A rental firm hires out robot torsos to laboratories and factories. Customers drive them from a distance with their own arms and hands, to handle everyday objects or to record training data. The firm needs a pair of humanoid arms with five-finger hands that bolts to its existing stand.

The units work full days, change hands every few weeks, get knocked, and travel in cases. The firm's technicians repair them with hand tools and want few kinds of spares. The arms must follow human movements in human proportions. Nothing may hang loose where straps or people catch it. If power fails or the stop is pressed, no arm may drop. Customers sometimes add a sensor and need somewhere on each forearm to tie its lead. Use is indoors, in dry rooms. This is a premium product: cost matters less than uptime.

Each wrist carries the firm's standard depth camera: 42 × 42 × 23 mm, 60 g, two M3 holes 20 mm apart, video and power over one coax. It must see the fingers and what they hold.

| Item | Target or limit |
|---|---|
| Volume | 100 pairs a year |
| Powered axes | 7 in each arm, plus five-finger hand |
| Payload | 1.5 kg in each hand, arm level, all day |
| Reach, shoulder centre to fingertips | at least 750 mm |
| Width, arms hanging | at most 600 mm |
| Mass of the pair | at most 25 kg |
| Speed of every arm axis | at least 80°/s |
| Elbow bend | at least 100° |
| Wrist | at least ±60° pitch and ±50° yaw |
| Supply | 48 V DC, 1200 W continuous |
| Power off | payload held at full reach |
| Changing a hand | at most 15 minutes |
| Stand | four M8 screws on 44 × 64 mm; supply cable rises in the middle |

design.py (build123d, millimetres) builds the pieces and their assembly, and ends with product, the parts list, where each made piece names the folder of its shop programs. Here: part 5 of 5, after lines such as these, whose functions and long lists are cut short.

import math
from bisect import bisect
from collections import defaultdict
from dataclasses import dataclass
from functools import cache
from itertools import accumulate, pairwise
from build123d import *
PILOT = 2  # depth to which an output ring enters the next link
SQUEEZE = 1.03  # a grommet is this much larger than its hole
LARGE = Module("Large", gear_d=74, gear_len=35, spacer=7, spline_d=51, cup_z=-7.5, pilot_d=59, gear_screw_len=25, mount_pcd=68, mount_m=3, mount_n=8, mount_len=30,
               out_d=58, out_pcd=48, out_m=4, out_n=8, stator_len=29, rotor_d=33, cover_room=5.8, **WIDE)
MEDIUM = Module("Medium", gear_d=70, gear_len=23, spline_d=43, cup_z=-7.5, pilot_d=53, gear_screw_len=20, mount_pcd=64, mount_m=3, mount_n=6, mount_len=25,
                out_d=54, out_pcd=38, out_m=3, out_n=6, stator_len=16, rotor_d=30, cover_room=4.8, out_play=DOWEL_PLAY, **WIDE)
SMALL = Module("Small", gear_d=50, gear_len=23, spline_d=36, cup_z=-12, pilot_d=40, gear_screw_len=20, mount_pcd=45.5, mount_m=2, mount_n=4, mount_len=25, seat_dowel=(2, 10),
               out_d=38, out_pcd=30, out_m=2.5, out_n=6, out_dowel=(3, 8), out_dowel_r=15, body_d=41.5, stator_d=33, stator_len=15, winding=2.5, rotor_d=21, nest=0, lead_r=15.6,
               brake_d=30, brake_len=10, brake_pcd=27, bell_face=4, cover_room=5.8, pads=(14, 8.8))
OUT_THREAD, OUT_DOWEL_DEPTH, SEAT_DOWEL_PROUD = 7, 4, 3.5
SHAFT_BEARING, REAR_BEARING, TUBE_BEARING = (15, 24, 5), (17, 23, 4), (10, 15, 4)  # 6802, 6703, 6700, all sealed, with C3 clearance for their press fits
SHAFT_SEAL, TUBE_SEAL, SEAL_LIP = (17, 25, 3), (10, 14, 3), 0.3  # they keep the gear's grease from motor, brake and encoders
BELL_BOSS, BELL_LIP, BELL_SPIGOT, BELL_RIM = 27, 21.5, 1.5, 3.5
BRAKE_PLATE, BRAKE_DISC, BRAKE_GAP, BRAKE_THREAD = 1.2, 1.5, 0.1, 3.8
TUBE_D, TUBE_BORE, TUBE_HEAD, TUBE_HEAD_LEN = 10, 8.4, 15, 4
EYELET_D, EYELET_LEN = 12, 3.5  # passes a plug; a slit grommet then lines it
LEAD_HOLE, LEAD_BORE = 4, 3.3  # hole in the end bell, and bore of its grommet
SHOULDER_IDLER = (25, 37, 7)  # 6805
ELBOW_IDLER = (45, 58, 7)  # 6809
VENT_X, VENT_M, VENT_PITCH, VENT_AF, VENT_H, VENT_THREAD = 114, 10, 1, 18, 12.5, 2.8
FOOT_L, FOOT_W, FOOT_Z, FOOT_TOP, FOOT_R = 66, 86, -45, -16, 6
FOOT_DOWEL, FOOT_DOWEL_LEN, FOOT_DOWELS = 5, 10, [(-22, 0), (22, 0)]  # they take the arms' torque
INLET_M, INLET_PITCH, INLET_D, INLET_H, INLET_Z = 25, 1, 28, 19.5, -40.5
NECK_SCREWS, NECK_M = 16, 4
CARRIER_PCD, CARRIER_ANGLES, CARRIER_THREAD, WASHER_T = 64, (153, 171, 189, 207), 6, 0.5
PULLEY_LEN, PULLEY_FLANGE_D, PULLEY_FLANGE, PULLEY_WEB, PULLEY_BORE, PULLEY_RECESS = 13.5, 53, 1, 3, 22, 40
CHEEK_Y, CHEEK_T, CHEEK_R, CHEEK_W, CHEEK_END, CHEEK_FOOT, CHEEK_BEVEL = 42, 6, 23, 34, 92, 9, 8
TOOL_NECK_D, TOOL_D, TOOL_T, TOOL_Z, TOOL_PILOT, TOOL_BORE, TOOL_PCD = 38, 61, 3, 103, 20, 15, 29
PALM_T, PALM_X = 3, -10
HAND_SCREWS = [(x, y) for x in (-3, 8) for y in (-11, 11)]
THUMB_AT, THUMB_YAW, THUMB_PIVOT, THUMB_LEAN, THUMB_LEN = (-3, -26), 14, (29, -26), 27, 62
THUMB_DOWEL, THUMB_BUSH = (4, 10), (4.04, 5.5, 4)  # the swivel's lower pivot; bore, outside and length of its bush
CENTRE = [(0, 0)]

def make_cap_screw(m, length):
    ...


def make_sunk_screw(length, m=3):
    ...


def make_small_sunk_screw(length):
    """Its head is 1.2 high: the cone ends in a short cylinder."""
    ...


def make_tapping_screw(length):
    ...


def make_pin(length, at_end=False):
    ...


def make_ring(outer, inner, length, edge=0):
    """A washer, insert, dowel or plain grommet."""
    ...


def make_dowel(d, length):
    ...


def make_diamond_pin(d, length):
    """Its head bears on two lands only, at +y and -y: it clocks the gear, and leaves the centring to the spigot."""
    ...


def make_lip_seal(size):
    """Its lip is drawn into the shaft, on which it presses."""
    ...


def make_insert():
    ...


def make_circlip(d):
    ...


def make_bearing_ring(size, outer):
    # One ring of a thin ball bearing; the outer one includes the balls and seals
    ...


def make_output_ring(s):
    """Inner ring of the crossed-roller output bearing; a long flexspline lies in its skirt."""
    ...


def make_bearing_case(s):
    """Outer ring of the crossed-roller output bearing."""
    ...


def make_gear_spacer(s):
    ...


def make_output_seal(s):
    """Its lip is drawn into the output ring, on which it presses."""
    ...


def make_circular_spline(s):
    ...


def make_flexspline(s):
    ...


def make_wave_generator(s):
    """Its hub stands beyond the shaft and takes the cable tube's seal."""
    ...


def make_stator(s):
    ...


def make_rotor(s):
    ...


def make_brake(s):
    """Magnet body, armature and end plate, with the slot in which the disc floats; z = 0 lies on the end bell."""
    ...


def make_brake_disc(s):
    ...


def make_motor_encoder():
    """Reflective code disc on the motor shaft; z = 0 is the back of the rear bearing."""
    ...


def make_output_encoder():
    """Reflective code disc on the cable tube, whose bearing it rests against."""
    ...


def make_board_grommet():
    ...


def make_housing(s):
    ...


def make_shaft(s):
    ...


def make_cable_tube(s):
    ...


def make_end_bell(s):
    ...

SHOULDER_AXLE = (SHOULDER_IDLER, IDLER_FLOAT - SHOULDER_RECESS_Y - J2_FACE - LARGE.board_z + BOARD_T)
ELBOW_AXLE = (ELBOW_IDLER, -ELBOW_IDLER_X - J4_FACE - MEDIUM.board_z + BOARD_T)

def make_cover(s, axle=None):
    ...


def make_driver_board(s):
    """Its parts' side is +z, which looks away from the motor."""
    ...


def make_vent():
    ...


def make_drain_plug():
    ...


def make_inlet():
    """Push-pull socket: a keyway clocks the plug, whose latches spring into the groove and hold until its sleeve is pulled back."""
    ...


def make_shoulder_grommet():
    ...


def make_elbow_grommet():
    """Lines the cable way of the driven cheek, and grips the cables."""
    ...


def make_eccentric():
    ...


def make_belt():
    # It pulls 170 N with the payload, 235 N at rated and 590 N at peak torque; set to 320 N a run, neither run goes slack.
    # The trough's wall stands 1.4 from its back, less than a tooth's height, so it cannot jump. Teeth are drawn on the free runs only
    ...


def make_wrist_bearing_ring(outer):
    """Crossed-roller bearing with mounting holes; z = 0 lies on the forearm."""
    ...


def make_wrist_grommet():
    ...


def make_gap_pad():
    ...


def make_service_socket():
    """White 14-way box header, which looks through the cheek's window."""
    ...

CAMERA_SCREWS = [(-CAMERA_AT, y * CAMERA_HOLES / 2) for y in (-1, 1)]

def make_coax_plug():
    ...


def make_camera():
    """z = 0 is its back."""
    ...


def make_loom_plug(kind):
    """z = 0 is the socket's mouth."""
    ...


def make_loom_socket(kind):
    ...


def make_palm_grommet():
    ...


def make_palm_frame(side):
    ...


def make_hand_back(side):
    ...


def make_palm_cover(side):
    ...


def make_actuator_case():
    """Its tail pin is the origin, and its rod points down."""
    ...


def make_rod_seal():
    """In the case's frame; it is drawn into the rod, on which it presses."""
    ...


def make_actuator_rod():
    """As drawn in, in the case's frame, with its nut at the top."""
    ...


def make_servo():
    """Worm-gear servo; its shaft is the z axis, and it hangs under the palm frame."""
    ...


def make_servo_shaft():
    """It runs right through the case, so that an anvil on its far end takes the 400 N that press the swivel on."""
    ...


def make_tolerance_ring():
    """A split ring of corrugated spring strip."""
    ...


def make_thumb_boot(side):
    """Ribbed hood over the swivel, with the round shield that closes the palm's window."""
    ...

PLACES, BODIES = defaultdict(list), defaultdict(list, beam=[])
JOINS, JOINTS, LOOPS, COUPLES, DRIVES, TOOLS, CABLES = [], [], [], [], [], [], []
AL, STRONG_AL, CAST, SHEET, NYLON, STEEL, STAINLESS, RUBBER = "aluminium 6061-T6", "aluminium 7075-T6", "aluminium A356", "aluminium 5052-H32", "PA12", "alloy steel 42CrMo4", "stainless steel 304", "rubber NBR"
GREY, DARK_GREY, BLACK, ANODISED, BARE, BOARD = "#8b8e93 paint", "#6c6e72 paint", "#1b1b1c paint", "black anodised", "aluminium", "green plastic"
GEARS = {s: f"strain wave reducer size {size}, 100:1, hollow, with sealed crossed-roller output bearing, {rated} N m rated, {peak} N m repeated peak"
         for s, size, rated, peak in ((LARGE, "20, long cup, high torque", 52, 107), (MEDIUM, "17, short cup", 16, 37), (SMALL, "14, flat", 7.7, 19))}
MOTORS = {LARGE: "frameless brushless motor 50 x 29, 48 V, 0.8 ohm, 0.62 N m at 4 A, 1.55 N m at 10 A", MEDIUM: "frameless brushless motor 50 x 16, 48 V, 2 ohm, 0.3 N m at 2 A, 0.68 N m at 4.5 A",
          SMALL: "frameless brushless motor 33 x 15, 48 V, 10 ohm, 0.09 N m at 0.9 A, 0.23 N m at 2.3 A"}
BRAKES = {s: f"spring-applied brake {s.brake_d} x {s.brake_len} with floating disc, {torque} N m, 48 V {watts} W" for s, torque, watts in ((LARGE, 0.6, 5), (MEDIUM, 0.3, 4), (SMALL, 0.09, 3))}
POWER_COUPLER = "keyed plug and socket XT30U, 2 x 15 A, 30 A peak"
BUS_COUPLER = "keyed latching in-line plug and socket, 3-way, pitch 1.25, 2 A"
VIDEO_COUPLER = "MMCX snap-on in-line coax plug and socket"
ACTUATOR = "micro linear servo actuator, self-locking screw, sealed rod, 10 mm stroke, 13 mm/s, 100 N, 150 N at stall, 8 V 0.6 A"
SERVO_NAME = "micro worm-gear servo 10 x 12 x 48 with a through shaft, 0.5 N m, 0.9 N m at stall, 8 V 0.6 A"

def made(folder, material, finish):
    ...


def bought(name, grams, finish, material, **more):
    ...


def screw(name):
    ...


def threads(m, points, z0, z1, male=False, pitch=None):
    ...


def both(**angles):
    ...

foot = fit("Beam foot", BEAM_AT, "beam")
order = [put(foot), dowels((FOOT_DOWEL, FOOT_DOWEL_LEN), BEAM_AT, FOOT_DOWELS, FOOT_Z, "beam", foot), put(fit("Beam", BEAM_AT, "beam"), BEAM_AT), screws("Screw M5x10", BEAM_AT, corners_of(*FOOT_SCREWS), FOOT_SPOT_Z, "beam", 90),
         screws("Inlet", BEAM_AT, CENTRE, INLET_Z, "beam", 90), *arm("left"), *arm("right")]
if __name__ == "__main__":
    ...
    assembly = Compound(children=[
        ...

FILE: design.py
        *[at * make_palm_cover(1) for at in PLACES["Left palm cover"]],  # Left palm cover
        *[at * make_thumb_boot(1) for at in PLACES["Left thumb boot"]],  # Left thumb boot
        *[at * make_palm_frame(-1) for at in PLACES["Right palm frame"]],  # Right palm frame
        *[at * make_hand_back(-1) for at in PLACES["Right hand back"]],  # Right hand back
        *[at * make_palm_cover(-1) for at in PLACES["Right palm cover"]],  # Right palm cover
        *[at * make_thumb_boot(-1) for at in PLACES["Right thumb boot"]],  # Right thumb boot
        *[at * make_housing(LARGE) for at in PLACES["Large housing"]],  # Large housing
        *[at * make_shaft(LARGE) for at in PLACES["Large shaft"]],  # Large shaft
        *[at * make_cable_tube(LARGE) for at in PLACES["Large cable tube"]],  # Large cable tube
        *[at * make_cover(LARGE) for at in PLACES["Large cover"]],  # Large cover
        *[at * make_cover(LARGE, SHOULDER_AXLE) for at in PLACES["Shoulder axle cover"]],  # Shoulder axle cover
        *[at * make_gear_spacer(LARGE) for at in PLACES["Large gear spacer"]],  # Large gear spacer
        *[at * make_circular_spline(LARGE) for at in PLACES["Large circular spline"]],  # Large circular spline
        *[at * make_bearing_case(LARGE) for at in PLACES["Large bearing case"]],  # Large bearing case
        *[at * make_output_seal(LARGE) for at in PLACES["Large output seal"]],  # Large output seal
        *[at * make_output_ring(LARGE) for at in PLACES["Large output ring"]],  # Large output ring
        *[at * make_flexspline(LARGE) for at in PLACES["Large flexspline"]],  # Large flexspline
        *[at * make_wave_generator(LARGE) for at in PLACES["Large wave generator"]],  # Large wave generator
        *[at * make_stator(LARGE) for at in PLACES["Large stator"]],  # Large stator
        *[at * make_rotor(LARGE) for at in PLACES["Large rotor"]],  # Large rotor
        *[at * make_housing(MEDIUM) for at in PLACES["Medium housing"]],  # Medium housing
        *[at * make_shaft(MEDIUM) for at in PLACES["Medium shaft"]],  # Medium shaft
        *[at * make_cable_tube(MEDIUM) for at in PLACES["Medium cable tube"]],  # Medium cable tube
        *[at * make_cover(MEDIUM) for at in PLACES["Medium cover"]],  # Medium cover
        *[at * make_circular_spline(MEDIUM) for at in PLACES["Medium circular spline"]],  # Medium circular spline
        *[at * make_bearing_case(MEDIUM) for at in PLACES["Medium bearing case"]],  # Medium bearing case
        *[at * make_output_seal(MEDIUM) for at in PLACES["Medium output seal"]],  # Medium output seal
        *[at * make_output_ring(MEDIUM) for at in PLACES["Medium output ring"]],  # Medium output ring
        *[at * make_flexspline(MEDIUM) for at in PLACES["Medium flexspline"]],  # Medium flexspline
        *[at * make_wave_generator(MEDIUM) for at in PLACES["Medium wave generator"]],  # Medium wave generator
        *[at * make_stator(MEDIUM) for at in PLACES["Medium stator"]],  # Medium stator
        *[at * make_rotor(MEDIUM) for at in PLACES["Medium rotor"]],  # Medium rotor
        *[at * make_housing(SMALL) for at in PLACES["Small housing"]],  # Small housing
        *[at * make_shaft(SMALL) for at in PLACES["Small shaft"]],  # Small shaft
        *[at * make_cable_tube(SMALL) for at in PLACES["Small cable tube"]],  # Small cable tube
        *[at * make_cover(SMALL) for at in PLACES["Small cover"]],  # Small cover
        *[at * make_circular_spline(SMALL) for at in PLACES["Small circular spline"]],  # Small circular spline
        *[at * make_bearing_case(SMALL) for at in PLACES["Small bearing case"]],  # Small bearing case
        *[at * make_output_seal(SMALL) for at in PLACES["Small output seal"]],  # Small output seal
        *[at * make_output_ring(SMALL) for at in PLACES["Small output ring"]],  # Small output ring
        *[at * make_flexspline(SMALL) for at in PLACES["Small flexspline"]],  # Small flexspline
        *[at * make_wave_generator(SMALL) for at in PLACES["Small wave generator"]],  # Small wave generator
        *[at * make_stator(SMALL) for at in PLACES["Small stator"]],  # Small stator
        *[at * make_rotor(SMALL) for at in PLACES["Small rotor"]],  # Small rotor
        *[at * make_cover(MEDIUM, ELBOW_AXLE) for at in PLACES["Elbow axle cover"]],  # Elbow axle cover
        *[at * make_end_bell(LARGE) for at in PLACES["Wide end bell"]],  # Wide end bell
        *[at * make_driver_board(LARGE) for at in PLACES["Wide driver board"]],  # Wide driver board
        *[at * make_end_bell(SMALL) for at in PLACES["Small end bell"]],  # Small end bell
        *[at * make_driver_board(SMALL) for at in PLACES["Small driver board"]],  # Small driver board
        *[at * make_brake(LARGE) for at in PLACES["Brake"]],  # Brake
        *[at * make_brake_disc(LARGE) for at in PLACES["Brake disc"]],  # Brake disc
        *[at * make_brake(MEDIUM) for at in PLACES["Medium brake"]],  # Medium brake
        *[at * make_brake_disc(MEDIUM) for at in PLACES["Medium brake disc"]],  # Medium brake disc
        *[at * make_brake(SMALL) for at in PLACES["Small brake"]],  # Small brake
        *[at * make_brake_disc(SMALL) for at in PLACES["Small brake disc"]],  # Small brake disc
        *[at * make_motor_encoder() for at in PLACES["Motor encoder ring"]],  # Motor encoder ring
        *[at * make_output_encoder() for at in PLACES["Output encoder ring"]],  # Output encoder ring
        *[at * make_bearing_ring(TUBE_BEARING, False) for at in PLACES["Bearing 6700 inner"]],  # Bearing 6700 inner
        *[at * make_bearing_ring(TUBE_BEARING, True) for at in PLACES["Bearing 6700 outer"]],  # Bearing 6700 outer
        *[at * make_bearing_ring(REAR_BEARING, False) for at in PLACES["Bearing 6703 inner"]],  # Bearing 6703 inner
        *[at * make_bearing_ring(REAR_BEARING, True) for at in PLACES["Bearing 6703 outer"]],  # Bearing 6703 outer
        *[at * make_lip_seal(SHAFT_SEAL) for at in PLACES["Shaft seal"]],  # Shaft seal
        *[at * make_lip_seal(TUBE_SEAL) for at in PLACES["Tube seal"]],  # Tube seal
        *[at * make_bearing_ring(SHAFT_BEARING, False) for at in PLACES["Bearing 6802 inner"]],  # Bearing 6802 inner
        *[at * make_bearing_ring(SHAFT_BEARING, True) for at in PLACES["Bearing 6802 outer"]],  # Bearing 6802 outer
        *[at * make_bearing_ring(SHOULDER_IDLER, False) for at in PLACES["Bearing 6805 inner"]],  # Bearing 6805 inner
        *[at * make_bearing_ring(SHOULDER_IDLER, True) for at in PLACES["Bearing 6805 outer"]],  # Bearing 6805 outer
        *[at * make_bearing_ring(ELBOW_IDLER, False) for at in PLACES["Bearing 6809 inner"]],  # Bearing 6809 inner
        *[at * make_bearing_ring(ELBOW_IDLER, True) for at in PLACES["Bearing 6809 outer"]],  # Bearing 6809 outer
        *[at * make_wrist_bearing_ring(False) for at in PLACES["Wrist bearing inner"]],  # Wrist bearing inner
        *[at * make_wrist_bearing_ring(True) for at in PLACES["Wrist bearing outer"]],  # Wrist bearing outer
        *[at * make_belt() for at in PLACES["Belt"]],  # Belt
        *[at * make_eccentric() for at in PLACES["Belt eccentric"]],  # Belt eccentric
        *[at * make_vent() for at in PLACES["Vent"]],  # Vent
        *[at * make_drain_plug() for at in PLACES["Drain plug"]],  # Drain plug
        *[at * make_inlet() for at in PLACES["Inlet"]],  # Inlet
        *[at * make_camera() for at in PLACES["Camera"]],  # Camera
        *[at * make_service_socket() for at in PLACES["Service socket"]],  # Service socket
        *[at * make_gap_pad() for at in PLACES["Thermal pad"]],  # Thermal pad
        *[at * make_loom_plug("Power") for at in PLACES["Power plug"]],  # Power plug
        *[at * make_loom_socket("Power") for at in PLACES["Power socket"]],  # Power socket
        *[at * make_loom_plug("Bus") for at in PLACES["Bus plug"]],  # Bus plug
        *[at * make_loom_socket("Bus") for at in PLACES["Bus socket"]],  # Bus socket
        *[at * make_loom_plug("Video") for at in PLACES["Video plug"]],  # Video plug
        *[at * make_loom_socket("Video") for at in PLACES["Video socket"]],  # Video socket
        *[at * make_coax_plug() for at in PLACES["Coax plug"]],  # Coax plug
        *[at * make_actuator_case() for at in PLACES["Actuator case"]],  # Actuator case
        *[at * make_actuator_rod() for at in PLACES["Actuator rod"]],  # Actuator rod
        *[at * make_rod_seal() for at in PLACES["Actuator rod seal"]],  # Actuator rod seal
        *[at * make_servo() for at in PLACES["Thumb servo"]],  # Thumb servo
        *[at * make_servo_shaft() for at in PLACES["Thumb servo shaft"]],  # Thumb servo shaft
        *[at * make_ring(THUMB_BUSH[1] + 0.03, THUMB_BUSH[0], THUMB_BUSH[2], 0.2) for at in PLACES["Thumb bush"]],  # Thumb bush
        *[at * make_cap_screw(2, 4) for at in PLACES["Screw M2x4"]],  # Screw M2x4
        *[at * make_cap_screw(2, 6) for at in PLACES["Screw M2x6"]],  # Screw M2x6
        *[at * make_cap_screw(2, 8) for at in PLACES["Screw M2x8"]],  # Screw M2x8
        *[at * make_cap_screw(2, 14) for at in PLACES["Screw M2x14"]],  # Screw M2x14
        *[at * make_cap_screw(2, 16) for at in PLACES["Screw M2x16"]],  # Screw M2x16
        *[at * make_cap_screw(2, 20) for at in PLACES["Screw M2x20"]],  # Screw M2x20
        *[at * make_cap_screw(2, 25) for at in PLACES["Screw M2x25"]],  # Screw M2x25
        *[at * make_cap_screw(2.5, 6) for at in PLACES["Screw M2.5x6"]],  # Screw M2.5x6
        *[at * make_cap_screw(2.5, 8) for at in PLACES["Screw M2.5x8"]],  # Screw M2.5x8
        *[at * make_cap_screw(2.5, 10) for at in PLACES["Screw M2.5x10"]],  # Screw M2.5x10
        *[at * make_cap_screw(2.5, 16) for at in PLACES["Screw M2.5x16"]],  # Screw M2.5x16
        *[at * make_cap_screw(3, 6) for at in PLACES["Screw M3x6"]],  # Screw M3x6
        *[at * make_cap_screw(3, 8) for at in PLACES["Screw M3x8"]],  # Screw M3x8
        *[at * make_cap_screw(3, 10) for at in PLACES["Screw M3x10"]],  # Screw M3x10
        *[at * make_cap_screw(3, 12) for at in PLACES["Screw M3x12"]],  # Screw M3x12
        *[at * make_cap_screw(3, 14) for at in PLACES["Screw M3x14"]],  # Screw M3x14
        *[at * make_cap_screw(3, 20) for at in PLACES["Screw M3x20"]],  # Screw M3x20
        *[at * make_cap_screw(3, 25) for at in PLACES["Screw M3x25"]],  # Screw M3x25
        *[at * make_cap_screw(3, 30) for at in PLACES["Screw M3x30"]],  # Screw M3x30
        *[at * make_cap_screw(4, 10) for at in PLACES["Screw M4x10"]],  # Screw M4x10
        *[at * make_cap_screw(4, 12) for at in PLACES["Screw M4x12"]],  # Screw M4x12
        *[at * make_cap_screw(5, 10) for at in PLACES["Screw M5x10"]],  # Screw M5x10
        *[at * make_small_sunk_screw(5) for at in PLACES["Countersunk screw M2x5"]],  # Countersunk screw M2x5
        *[at * make_small_sunk_screw(8) for at in PLACES["Countersunk screw M2x8"]],  # Countersunk screw M2x8
        *[at * make_sunk_screw(6) for at in PLACES["Countersunk screw M3x6"]],  # Countersunk screw M3x6
        *[at * make_sunk_screw(8) for at in PLACES["Countersunk screw M3x8"]],  # Countersunk screw M3x8
        *[at * make_sunk_screw(10, NECK_M) for at in PLACES["Countersunk screw M4x10"]],  # Countersunk screw M4x10
        *[at * make_tapping_screw(13) for at in PLACES["Tapping screw 2.2x13"]],  # Tapping screw 2.2x13
        *[at * make_tolerance_ring() for at in PLACES["Tolerance ring"]],  # Tolerance ring
        *[at * make_pin(6) for at in PLACES["Pin 2x6"]],  # Pin 2x6
        *[at * make_pin(12) for at in PLACES["Pin 2x12"]],  # Pin 2x12
        *[at * make_pin(10, True) for at in PLACES["Pin 2x10"]],  # Pin 2x10
        *[at * make_pin(16, True) for at in PLACES["Pin 2x16"]],  # Pin 2x16
        *[at * make_dowel(2, 5) for at in PLACES["Dowel 2x5"]],  # Dowel 2x5
        *[at * make_dowel(2, 6) for at in PLACES["Dowel 2x6"]],  # Dowel 2x6
        *[at * make_dowel(2, 10) for at in PLACES["Dowel 2x10"]],  # Dowel 2x10
        *[at * make_dowel(3, 8) for at in PLACES["Dowel 3x8"]],  # Dowel 3x8
        *[at * make_diamond_pin(*LARGE.seat_dowel) for at in PLACES["Diamond pin 3x10"]],  # Diamond pin 3x10
        *[at * make_dowel(3, 16) for at in PLACES["Dowel 3x16"]],  # Dowel 3x16
        *[at * make_dowel(4, 8) for at in PLACES["Dowel 4x8"]],  # Dowel 4x8
        *[at * make_dowel(4, 10) for at in PLACES["Dowel 4x10"]],  # Dowel 4x10
        *[at * make_dowel(FOOT_DOWEL, FOOT_DOWEL_LEN) for at in PLACES["Dowel 5x10"]],  # Dowel 5x10
        *[at * make_ring(7, 3.2, WASHER_T) for at in PLACES["Washer M3"]],  # Washer M3
        *[at * make_insert() for at in PLACES["Insert M2x3"]],  # Insert M2x3
        *[at * make_circlip(15) for at in PLACES["Circlip 15"]],  # Circlip 15
        *[at * make_circlip(45) for at in PLACES["Circlip 45"]],  # Circlip 45
        *[at * make_ring(LEAD_HOLE * SQUEEZE, LEAD_BORE, BELL_RIM) for at in PLACES["Lead grommet"]],  # Lead grommet
        *[at * make_board_grommet() for at in PLACES["Board grommet"]],  # Board grommet
        *[at * make_ring(EYELET_D * SQUEEZE, TUBE_BORE, EYELET_LEN) for at in PLACES["Hub grommet"]],  # Hub grommet
        *[at * make_ring(PULLEY_BORE * SQUEEZE, PULLEY_BORE - 3, PULLEY_WEB + 2) for at in PLACES["Pulley grommet"]],  # Pulley grommet
        *[at * make_ring(TOOL_BORE * SQUEEZE, TOOL_BORE - 2, TOOL_Z - CHEEK_END + TOOL_T + PILOT) for at in PLACES["Flange grommet"]],  # Flange grommet
        *[at * make_shoulder_grommet() for at in PLACES["Shoulder grommet"]],  # Shoulder grommet
        *[at * make_elbow_grommet() for at in PLACES["Elbow grommet"]],  # Elbow grommet
        *[at * make_wrist_grommet() for at in PLACES["Wrist grommet"]],  # Wrist grommet
        *[at * make_palm_grommet() for at in PLACES["Palm grommet"]],  # Palm grommet
    ])

    product = {
        "name": "Dual seven-axis humanoid arm with five-finger hands",
        "yearly": 100,
        "pieces": {
            "Beam": made("beam", AL, ANODISED),
            "Beam foot": made("beam_foot", AL, ANODISED),
            "Mount ring": made("mount_ring", AL, BARE),
            "Shoulder hub": made("shoulder_hub", AL, BARE),
            "Shoulder core": made("shoulder_core", CAST, BLACK),
            "Shoulder fork": made("shoulder_fork", CAST, GREY),
            "Drive disc": made("drive_disc", AL, BARE),
            "Shoulder rear cap": made("rear_cap", NYLON, GREY),
            "Upper arm": made("upper_arm", CAST, GREY),
            "Elbow core": made("elbow_core", CAST, BLACK),
            "Elbow bung": made("elbow_bung", NYLON, BLACK),
            "Elbow fork": made("elbow_fork", CAST, GREY),
            "Elbow hub": made("elbow_hub", AL, BARE),
            "Upper arm door": made("upper_arm_door", NYLON, GREY),
            "Belt carrier": made("belt_carrier", STEEL, "blackened steel"),
            "Elbow cap": made("elbow_cap", NYLON, GREY),
            "Forearm": made("forearm", CAST, GREY),
            "Forearm hatch": made("forearm_hatch", SHEET, GREY),
            "Cable anchor": made("cable_anchor", NYLON, GREY),
            "Side liner": made("side_liner", SHEET, BLACK),
            "Oval cover": made("oval_cover", NYLON, DARK_GREY),
            "Pulley": made("pulley", AL, BARE),
            "Pulley flange": made("pulley_flange", AL, BARE),
            "Loom guide": made("loom_guide", NYLON, "white plastic"),
            "Wrist core": made("wrist_core", AL, ANODISED),
            "Wrist cheek": made("wrist_cheek", AL, ANODISED),
            "Wrist shell": made("wrist_shell", NYLON, GREY),
            "Wrist cap": made("wrist_cap", NYLON, GREY),
            "Wrist board": made("wrist_board", "FR4", BOARD),
            "Camera bracket": made("camera_bracket", SHEET, ANODISED),
            "Tool flange": made("tool_flange", AL, ANODISED),
            "Hand collar": made("hand_collar", AL, ANODISED),
            "Hand board": made("hand_board", "FR4", BOARD),
            "Finger base": made("finger_base", STRONG_AL, ANODISED),
            "Finger bone": made("finger_bone", AL, ANODISED),
            "Finger cover": made("finger_cover", NYLON, GREY),
            "Finger link": made("finger_link", STAINLESS, "stainless steel"),
            "Finger tongue": made("finger_tongue", STRONG_AL, ANODISED),
            "Finger tip": made("finger_tip", NYLON, GREY),
            "Little tip": made("little_tip", NYLON, GREY),
            "Thumb swivel": made("thumb_swivel", AL, ANODISED),
            "Thumb bone": made("thumb_bone", AL, ANODISED),
            "Thumb cover": made("thumb_cover", NYLON, GREY),
            "Thumb link": made("thumb_link", STAINLESS, "stainless steel"),
            "Thumb tongue": made("thumb_tongue", AL, ANODISED),
            "Thumb tip": made("thumb_tip", NYLON, GREY),
            "Thumb pad": made("thumb_pad", RUBBER, "grey rubber"),
            "Thumb stay": made("thumb_stay", STRONG_AL, ANODISED),
            "Grip pad": made("grip_pad", RUBBER, "grey rubber"),
            "Left palm frame": made("left_palm_frame", STRONG_AL, ANODISED),
            "Left hand back": made("left_hand_back", NYLON, GREY),
            "Left palm cover": made("left_palm_cover", NYLON, GREY),
            "Left thumb boot": made("left_thumb_boot", NYLON, GREY),
            "Right palm frame": made("right_palm_frame", STRONG_AL, ANODISED),
            "Right hand back": made("right_hand_back", NYLON, GREY),
            "Right palm cover": made("right_palm_cover", NYLON, GREY),
            "Right thumb boot": made("right_thumb_boot", NYLON, GREY),
            "Large housing": made("large_housing", AL, ANODISED),
            "Large shaft": made("large_shaft", STEEL, "steel"),
            "Large cable tube": made("large_cable_tube", STEEL, "steel"),
            "Large cover": made("large_cover", AL, ANODISED),
            "Shoulder axle cover": made("shoulder_axle_cover", AL, ANODISED),
            "Large gear spacer": bought(GEARS[LARGE], 26, "aluminium", "aluminium"),
            "Large circular spline": bought(GEARS[LARGE], 100, "steel", "steel"),
            "Large bearing case": bought(GEARS[LARGE], 145, "steel", "steel"),
            "Large output seal": bought(GEARS[LARGE], 3, "black rubber", "rubber NBR"),
            "Large output ring": bought(GEARS[LARGE], 137, "steel", "steel", threads=threads(LARGE.out_m, LARGE.out_holes, 0, -OUT_THREAD)),
            "Large flexspline": bought(GEARS[LARGE], 37, "steel", "steel"),
            "Large wave generator": bought(GEARS[LARGE], 60, "steel", "steel"),
            "Large stator": bought(MOTORS[LARGE], 175, "copper", "steel"),
            "Large rotor": bought(MOTORS[LARGE], 97, "nickel", "steel"),
            "Medium housing": made("medium_housing", AL, ANODISED),
            "Medium shaft": made("medium_shaft", STEEL, "steel"),
            "Medium cable tube": made("medium_cable_tube", STEEL, "steel"),
            "Medium cover": made("medium_cover", AL, ANODISED),
            "Medium circular spline": bought(GEARS[MEDIUM], 100, "steel", "steel"),
            "Medium bearing case": bought(GEARS[MEDIUM], 110, "steel", "steel"),
            "Medium output seal": bought(GEARS[MEDIUM], 2, "black rubber", "rubber NBR"),
            "Medium output ring": bought(GEARS[MEDIUM], 120, "steel", "steel", threads=threads(MEDIUM.out_m, MEDIUM.out_holes, 0, -OUT_THREAD)),
            "Medium flexspline": bought(GEARS[MEDIUM], 13, "steel", "steel"),
            "Medium wave generator": bought(GEARS[MEDIUM], 40, "steel", "steel"),
            "Medium stator": bought(MOTORS[MEDIUM], 98, "copper", "steel"),
            "Medium rotor": bought(MOTORS[MEDIUM], 28, "nickel", "steel"),
            "Small housing": made("small_housing", AL, ANODISED),
            "Small shaft": made("small_shaft", STEEL, "steel"),
            "Small cable tube": made("small_cable_tube", STEEL, "steel"),
            "Small cover": made("small_cover", AL, ANODISED),
            "Small circular spline": bought(GEARS[SMALL], 42, "steel", "steel"),
            "Small bearing case": bought(GEARS[SMALL], 50, "steel", "steel"),
            "Small output seal": bought(GEARS[SMALL], 1, "black rubber", "rubber NBR"),
            "Small output ring": bought(GEARS[SMALL], 68, "steel", "steel", threads=threads(SMALL.out_m, SMALL.out_holes, 0, -OUT_THREAD)),
            "Small flexspline": bought(GEARS[SMALL], 8, "steel", "steel"),
            "Small wave generator": bought(GEARS[SMALL], 26, "steel", "steel"),
            "Small stator": bought(MOTORS[SMALL], 42, "copper", "steel"),
            "Small rotor": bought(MOTORS[SMALL], 9, "nickel", "steel"),
            "Elbow axle cover": made("elbow_axle_cover", AL, ANODISED),
            "Wide end bell": made("wide_end_bell", AL, BARE),
            "Wide driver board": made("wide_driver_board", "FR4", BOARD),
            "Small end bell": made("small_end_bell", AL, BARE),
            "Small driver board": made("small_driver_board", "FR4", BOARD),
            "Brake": bought(BRAKES[LARGE], 48, "zinc steel", "steel", threads=threads(2, LARGE.brake_holes, 0, BRAKE_THREAD)),
            "Brake disc": bought(BRAKES[LARGE], 6, "brown plastic", "steel"),
            "Medium brake": bought(BRAKES[MEDIUM], 48, "zinc steel", "steel", threads=threads(2, MEDIUM.brake_holes, 0, BRAKE_THREAD)),
            "Medium brake disc": bought(BRAKES[MEDIUM], 6, "brown plastic", "steel"),
            "Small brake": bought(BRAKES[SMALL], 24, "zinc steel", "steel", threads=threads(2, SMALL.brake_holes, 0, BRAKE_THREAD)),
            "Small brake disc": bought(BRAKES[SMALL], 2, "brown plastic", "steel"),
            "Motor encoder ring": bought("reflective absolute code disc on a hub, 29 x 17, track 26", 2, "nickel", "aluminium"),
            "Output encoder ring": bought("reflective absolute code disc on a hub, 20.5 x 10, track 17.5", 1, "nickel", "aluminium"),
            "Bearing 6700 inner": bought("sealed ball bearing 6700 10x15x4, clearance C3", 0.7, "steel", "steel"),
            "Bearing 6700 outer": bought("sealed ball bearing 6700 10x15x4, clearance C3", 1.3, "steel", "steel"),
            "Bearing 6703 inner": bought("sealed ball bearing 6703 17x23x4, clearance C3", 1.4, "steel", "steel"),
            "Bearing 6703 outer": bought("sealed ball bearing 6703 17x23x4, clearance C3", 2.6, "steel", "steel"),
            "Shaft seal": bought("lip seal G 17x25x3", 1, "black rubber", "rubber NBR"),
            "Tube seal": bought("lip seal G 10x14x3", 0.3, "black rubber", "rubber NBR"),
            "Bearing 6802 inner": bought("sealed ball bearing 6802 15x24x5, clearance C3", 2.9, "steel", "steel"),
            "Bearing 6802 outer": bought("sealed ball bearing 6802 15x24x5, clearance C3", 7.3, "steel", "steel"),
            "Bearing 6805 inner": {"bought": "BEARING 6805"},
            "Bearing 6805 outer": {"bought": "BEARING 6805"},
            "Bearing 6809 inner": bought("ball bearing 6809 45x58x7", 14, "steel", "steel"),
            "Bearing 6809 outer": bought("ball bearing 6809 45x58x7", 26, "steel", "steel"),
            "Wrist bearing inner": bought("crossed roller bearing 22x54x8 with mounting holes", 42, "steel", "steel"),
            "Wrist bearing outer": bought("crossed roller bearing 22x54x8 with mounting holes", 48, "steel", "steel"),
            "Belt": bought("high-performance toothed belt 350-5MGT-12, carbon cord", 15, "black rubber", "rubber"),
            "Belt eccentric": bought("eccentric spacer 10 with hexagon 7, for M3, throw 1", 3, "steel", "steel"),
            "Vent": bought("breather vent M10x1", 8, "black plastic", "PA6", threads=threads(VENT_M, CENTRE, 0, -VENT_THREAD, True, VENT_PITCH)),
            "Drain plug": bought("blanking plug M10x1", 2, "black plastic", "PA6", threads=threads(VENT_M, CENTRE, 0, -VENT_THREAD, True, VENT_PITCH)),
            "Inlet": bought("push-pull self-latching panel socket M25x1, keyed, 4 x 20 A, 6 signal and 2 coax contacts", 50, "nickel", "brass", threads=threads(INLET_M, CENTRE, 0, FOOT_Z - INLET_Z, True, INLET_PITCH)),
            "Camera": bought("short-range depth camera 42x42x23, GMSL2 with power over coax, MMCX socket, 12 V 2 W", 60, GREY, "aluminium", threads=threads(3, [(0, y) for _, y in CAMERA_SCREWS], 0, -5)),
            "Service socket": bought("box header 14-way 2 mm, surface mount", 2, "white plastic", "PA6"),
            "Thermal pad": bought("soft self-adhesive thermal pad 8 x 20 x 5, 6 W/mK", 2.5, "dark grey rubber", "silicone"),
            "Power plug": bought(POWER_COUPLER, 0.9, "yellow plastic", "PA6"),
            "Power socket": bought(POWER_COUPLER, 0.9, "yellow plastic", "PA6"),
            "Bus plug": bought(BUS_COUPLER, 0.2, "black plastic", "PA6"),
            "Bus socket": bought(BUS_COUPLER, 0.2, "black plastic", "PA6"),
            "Video plug": bought(VIDEO_COUPLER, 0.6, "nickel", "brass"),
            "Video socket": bought(VIDEO_COUPLER, 0.6, "nickel", "brass"),
            "Coax plug": bought("MMCX coax plug", 0.7, "nickel", "brass"),
            "Actuator case": bought(ACTUATOR, 18, "dark grey paint", "aluminium"),
            "Actuator rod": bought(ACTUATOR, 3, "steel", "steel"),
            "Actuator rod seal": bought(ACTUATOR, 0.05, "black rubber", "rubber NBR"),
            "Thumb servo": bought(SERVO_NAME, 22, "dark grey paint", "aluminium", threads=threads(3, [(0, y - THUMB_AT[1]) for _, y in HAND_SCREWS[:2]], -PALM_T, -PALM_T - 5)),
            "Thumb servo shaft": bought(SERVO_NAME, 3, "steel", "steel"),
            "Thumb bush": bought("plain polymer bush 4 x 5.5 x 4", 0.06, "dark grey plastic", "POM"),
            "Screw M2x4": screw("ISO4762 M2x4"),
            "Screw M2x6": screw("ISO4762 M2x6"),
            "Screw M2x8": screw("ISO4762 M2x8"),
            "Screw M2x14": screw("ISO4762 M2x14"),
            "Screw M2x16": screw("ISO4762 M2x16"),
            "Screw M2x20": screw("ISO4762 M2x20"),
            "Screw M2x25": screw("ISO4762 M2x25"),
            "Screw M2.5x6": screw("ISO4762 M2.5x6"),
            "Screw M2.5x8": screw("ISO4762 M2.5x8"),
            "Screw M2.5x10": screw("ISO4762 M2.5x10"),
            "Screw M2.5x16": screw("ISO4762 M2.5x16"),
            "Screw M3x6": screw("ISO4762 M3x6"),
            "Screw M3x8": screw("ISO4762 M3x8"),
            "Screw M3x10": screw("ISO4762 M3x10"),
            "Screw M3x12": screw("ISO4762 M3x12"),
            "Screw M3x14": screw("ISO4762 M3x14"),
            "Screw M3x20": screw("ISO4762 M3x20"),
            "Screw M3x25": screw("ISO4762 M3x25"),
            "Screw M3x30": screw("ISO4762 M3x30"),
            "Screw M4x10": screw("ISO4762 M4x10"),
            "Screw M4x12": screw("ISO4762 M4x12"),
            "Screw M5x10": screw("ISO4762 M5x10 with thread lock"),
            "Countersunk screw M2x5": bought("countersunk screw ISO 7046 M2 x 5", 0.14, "blackened steel", "steel", threads=threads(2, CENTRE, -1.2, -5, True)),
            "Countersunk screw M2x8": bought("countersunk screw ISO 7046 M2 x 8", 0.2, "blackened steel", "steel", threads=threads(2, CENTRE, -1.2, -8, True)),
            "Countersunk screw M3x6": screw("ISO10642 M3x6"),
            "Countersunk screw M3x8": screw("ISO10642 M3x8"),
            "Countersunk screw M4x10": screw("ISO10642 M4x10"),
            "Tapping screw 2.2x13": screw("TAPPING 2.2x13"),
            "Tolerance ring": bought("tolerance ring 6 x 7 x 7, slips at 1.2 N m", 0.2, "stainless steel", "stainless spring steel 301", flexible=True),
            "Pin 2x6": bought("hardened hinge pin 2 x 6 with knurled middle", 0.15, "steel", "steel"),
            "Pin 2x12": bought("hardened hinge pin 2 x 12 with knurled middle", 0.3, "steel", "steel"),
            "Pin 2x10": bought("hardened hinge pin 2 x 10 with knurled end", 0.25, "steel", "steel"),
            "Pin 2x16": bought("hardened hinge pin 2 x 16 with knurled end", 0.4, "steel", "steel"),

            "Dowel 2x5": {"bought": "ISO2338 2x5"},
            "Dowel 2x6": {"bought": "ISO2338 2x6"},
            "Dowel 2x10": {"bought": "ISO2338 2x10"},
            "Dowel 3x8": {"bought": "ISO2338 3x8"},
            "Diamond pin 3x10": bought("hardened locating pin 3 m6 x 10 with a diamond head 3 long", 0.5, "steel", "steel"),
            "Dowel 3x16": {"bought": "ISO2338 3x16"},
            "Dowel 4x8": {"bought": "ISO2338 4x8"},
            "Dowel 4x10": {"bought": "ISO2338 4x10"},
            "Dowel 5x10": {"bought": "ISO2338 5x10"},
            "Washer M3": {"bought": "ISO7089 M3"},
            "Insert M2x3": {"bought": "INSERT M2x3"},
            "Circlip 15": bought("circlip DIN 471 15 x 1", 0.7, "blackened steel", "spring steel", flexible=True),
            "Circlip 45": bought("circlip DIN 471 45 x 1.75", 7.5, "blackened steel", "spring steel", flexible=True),
            "Lead grommet": bought("sleeve grommet for a hole of 4", 0.02, "black rubber", "silicone"),
            "Board grommet": bought("grommet for a hole of 9 in a plate of 1.2", 0.06, "black rubber", "silicone"),
            "Hub grommet": bought("slit sleeve grommet for a hole of 12", 0.3, "black rubber", "silicone"),
            "Pulley grommet": bought("sleeve grommet for a hole of 22", 0.5, "black rubber", "silicone"),
            "Flange grommet": bought("sleeve grommet for a hole of 15", 1, "black rubber", "silicone"),
            "Shoulder grommet": bought("slit sleeve grommet for a hole of 10 x 16, 4 long", 0.3, "black rubber", "silicone"),
            "Elbow grommet": bought("slit sleeve grommet for a hole of 10 x 16, 7 long", 0.3, "black rubber", "silicone"),
            "Wrist grommet": bought("slit oval grommet for a slot of 10 x 16", 0.3, "black rubber", "silicone"),
            "Palm grommet": bought("stepped grommet for holes of 8 and 7", 0.2, "black rubber", "silicone"),
        },
        "bodies": BODIES,
        "joins": JOINS,
        "joints": JOINTS,
        "loops": LOOPS,
        "couples": COUPLES,
        "drives": DRIVES,
        "tools": TOOLS,
        # Rails from the cabinet, for each arm: 48 V on a slow 15 A fuse, and the stop line, 48 V 0.8 A on a 1.5 A fuse. The inlet's four power contacts are a feed and a return for each arm,
        # its six signal contacts their CAN pairs and stop lines. The cabinet also holds the clamp for braking energy (52 V); the beam is earthed through the stand.
        # An arm draws 12 A with every axis at rated torque and full speed, 9 A with all stalled at peak torque, and at most 31 A for the 0.1 s in which all reach full speed at peak torque.
        # Loom: 48 V (red) and return (black) of 1 mm2 fine strand in PTFE, good for 19 A; CAN pair and stop line (grey); coax. The cores lie loose, so that they wind round each other as a joint turns.
        # It runs from the inlet over drivers 1 to 7, and on with 0.5 mm2 to the wrist board (2 A fuse), whose synchronous converter makes 8 V for the hand: 3.8 A for good, 5 A at most. The bus ends in 120 ohms on the hand board.
        # A module's tails are soldered and bonded to its board, and get their plug housings on the bench; the ends in the boards' holes are not drawn
        # Power, bus and video plugs are joined in the beam's saddle, on a loop in the shoulder's neck, under the rear cap, behind the door, under the elbow cap, at the forearm's opening and in the loom guide.
        # Motors 1 to 5: bridge of the wide driver, 10 A peak, by three wires of 0.5 mm2; motors 6 and 7: that of the small driver, 2.3 A peak, by three of 0.2 mm2. Each driver makes its own 5 V and 3.3 V.
        # Brakes 1 to 7: 0.06 to 0.1 A from the stop line, through their driver's low-side switch and the blue lead; they close without power.
        # Stop button: in the cabinet. It opens the contactor of the 48 V rail and cuts the stop line, which alone feeds the brakes and wakes the bridges: no controller or generating motor can keep them alive.
        # Encoders: two reflective optical readers on each driver's underside, over the motor's disc and the output's disc.
        # Hand: lead (two loose cores of 0.5 mm2 and the bus) from the wrist board to the hand board, which feeds five actuators and the thumb's servo (0.6 A and d 1.2 each). With the hand off, the service lead plugs into that board.
        # Camera: GMSL2 data and 12 V 0.2 A by the coax, of which each module carries its own length.
        # It is for dry rooms: lip seals keep the gears' grease in, and the cable notches of the modules are open.
        "cables": CABLES,
        "order": order,
        "show": [
            {"move": both(shoulder_pitch=25, shoulder_abduction=30, elbow=75, upper_arm_roll=-15, thumb_swing=55, thumb=-10), "seconds": 1.5},
            {"move": both(shoulder_pitch=45, shoulder_abduction=10, elbow=55, upper_arm_roll=20, wrist_pitch=-15, wrist_yaw=-20, thumb_swing=-20), "seconds": 1.2},
            {"move": both(index=38, middle=40, ring=60, little=65, thumb=2), "seconds": 0.7},
            {"move": both(shoulder_pitch=55, elbow=90, upper_arm_roll=5, forearm_roll=-70, wrist_pitch=25, wrist_yaw=20), "seconds": 1.4},
            {"move": both(shoulder_pitch=30, elbow=55, forearm_roll=40, wrist_pitch=0, wrist_yaw=0), "seconds": 1.2},
            {"move": both(index=0, middle=0, ring=0, little=0, thumb=0), "seconds": 0.6},
        ],
        "stands": False,
        "mounted": ["Beam foot-1"],
        "spec": {"grams": 18000, "volts": 48, "watts": 1200},
    }
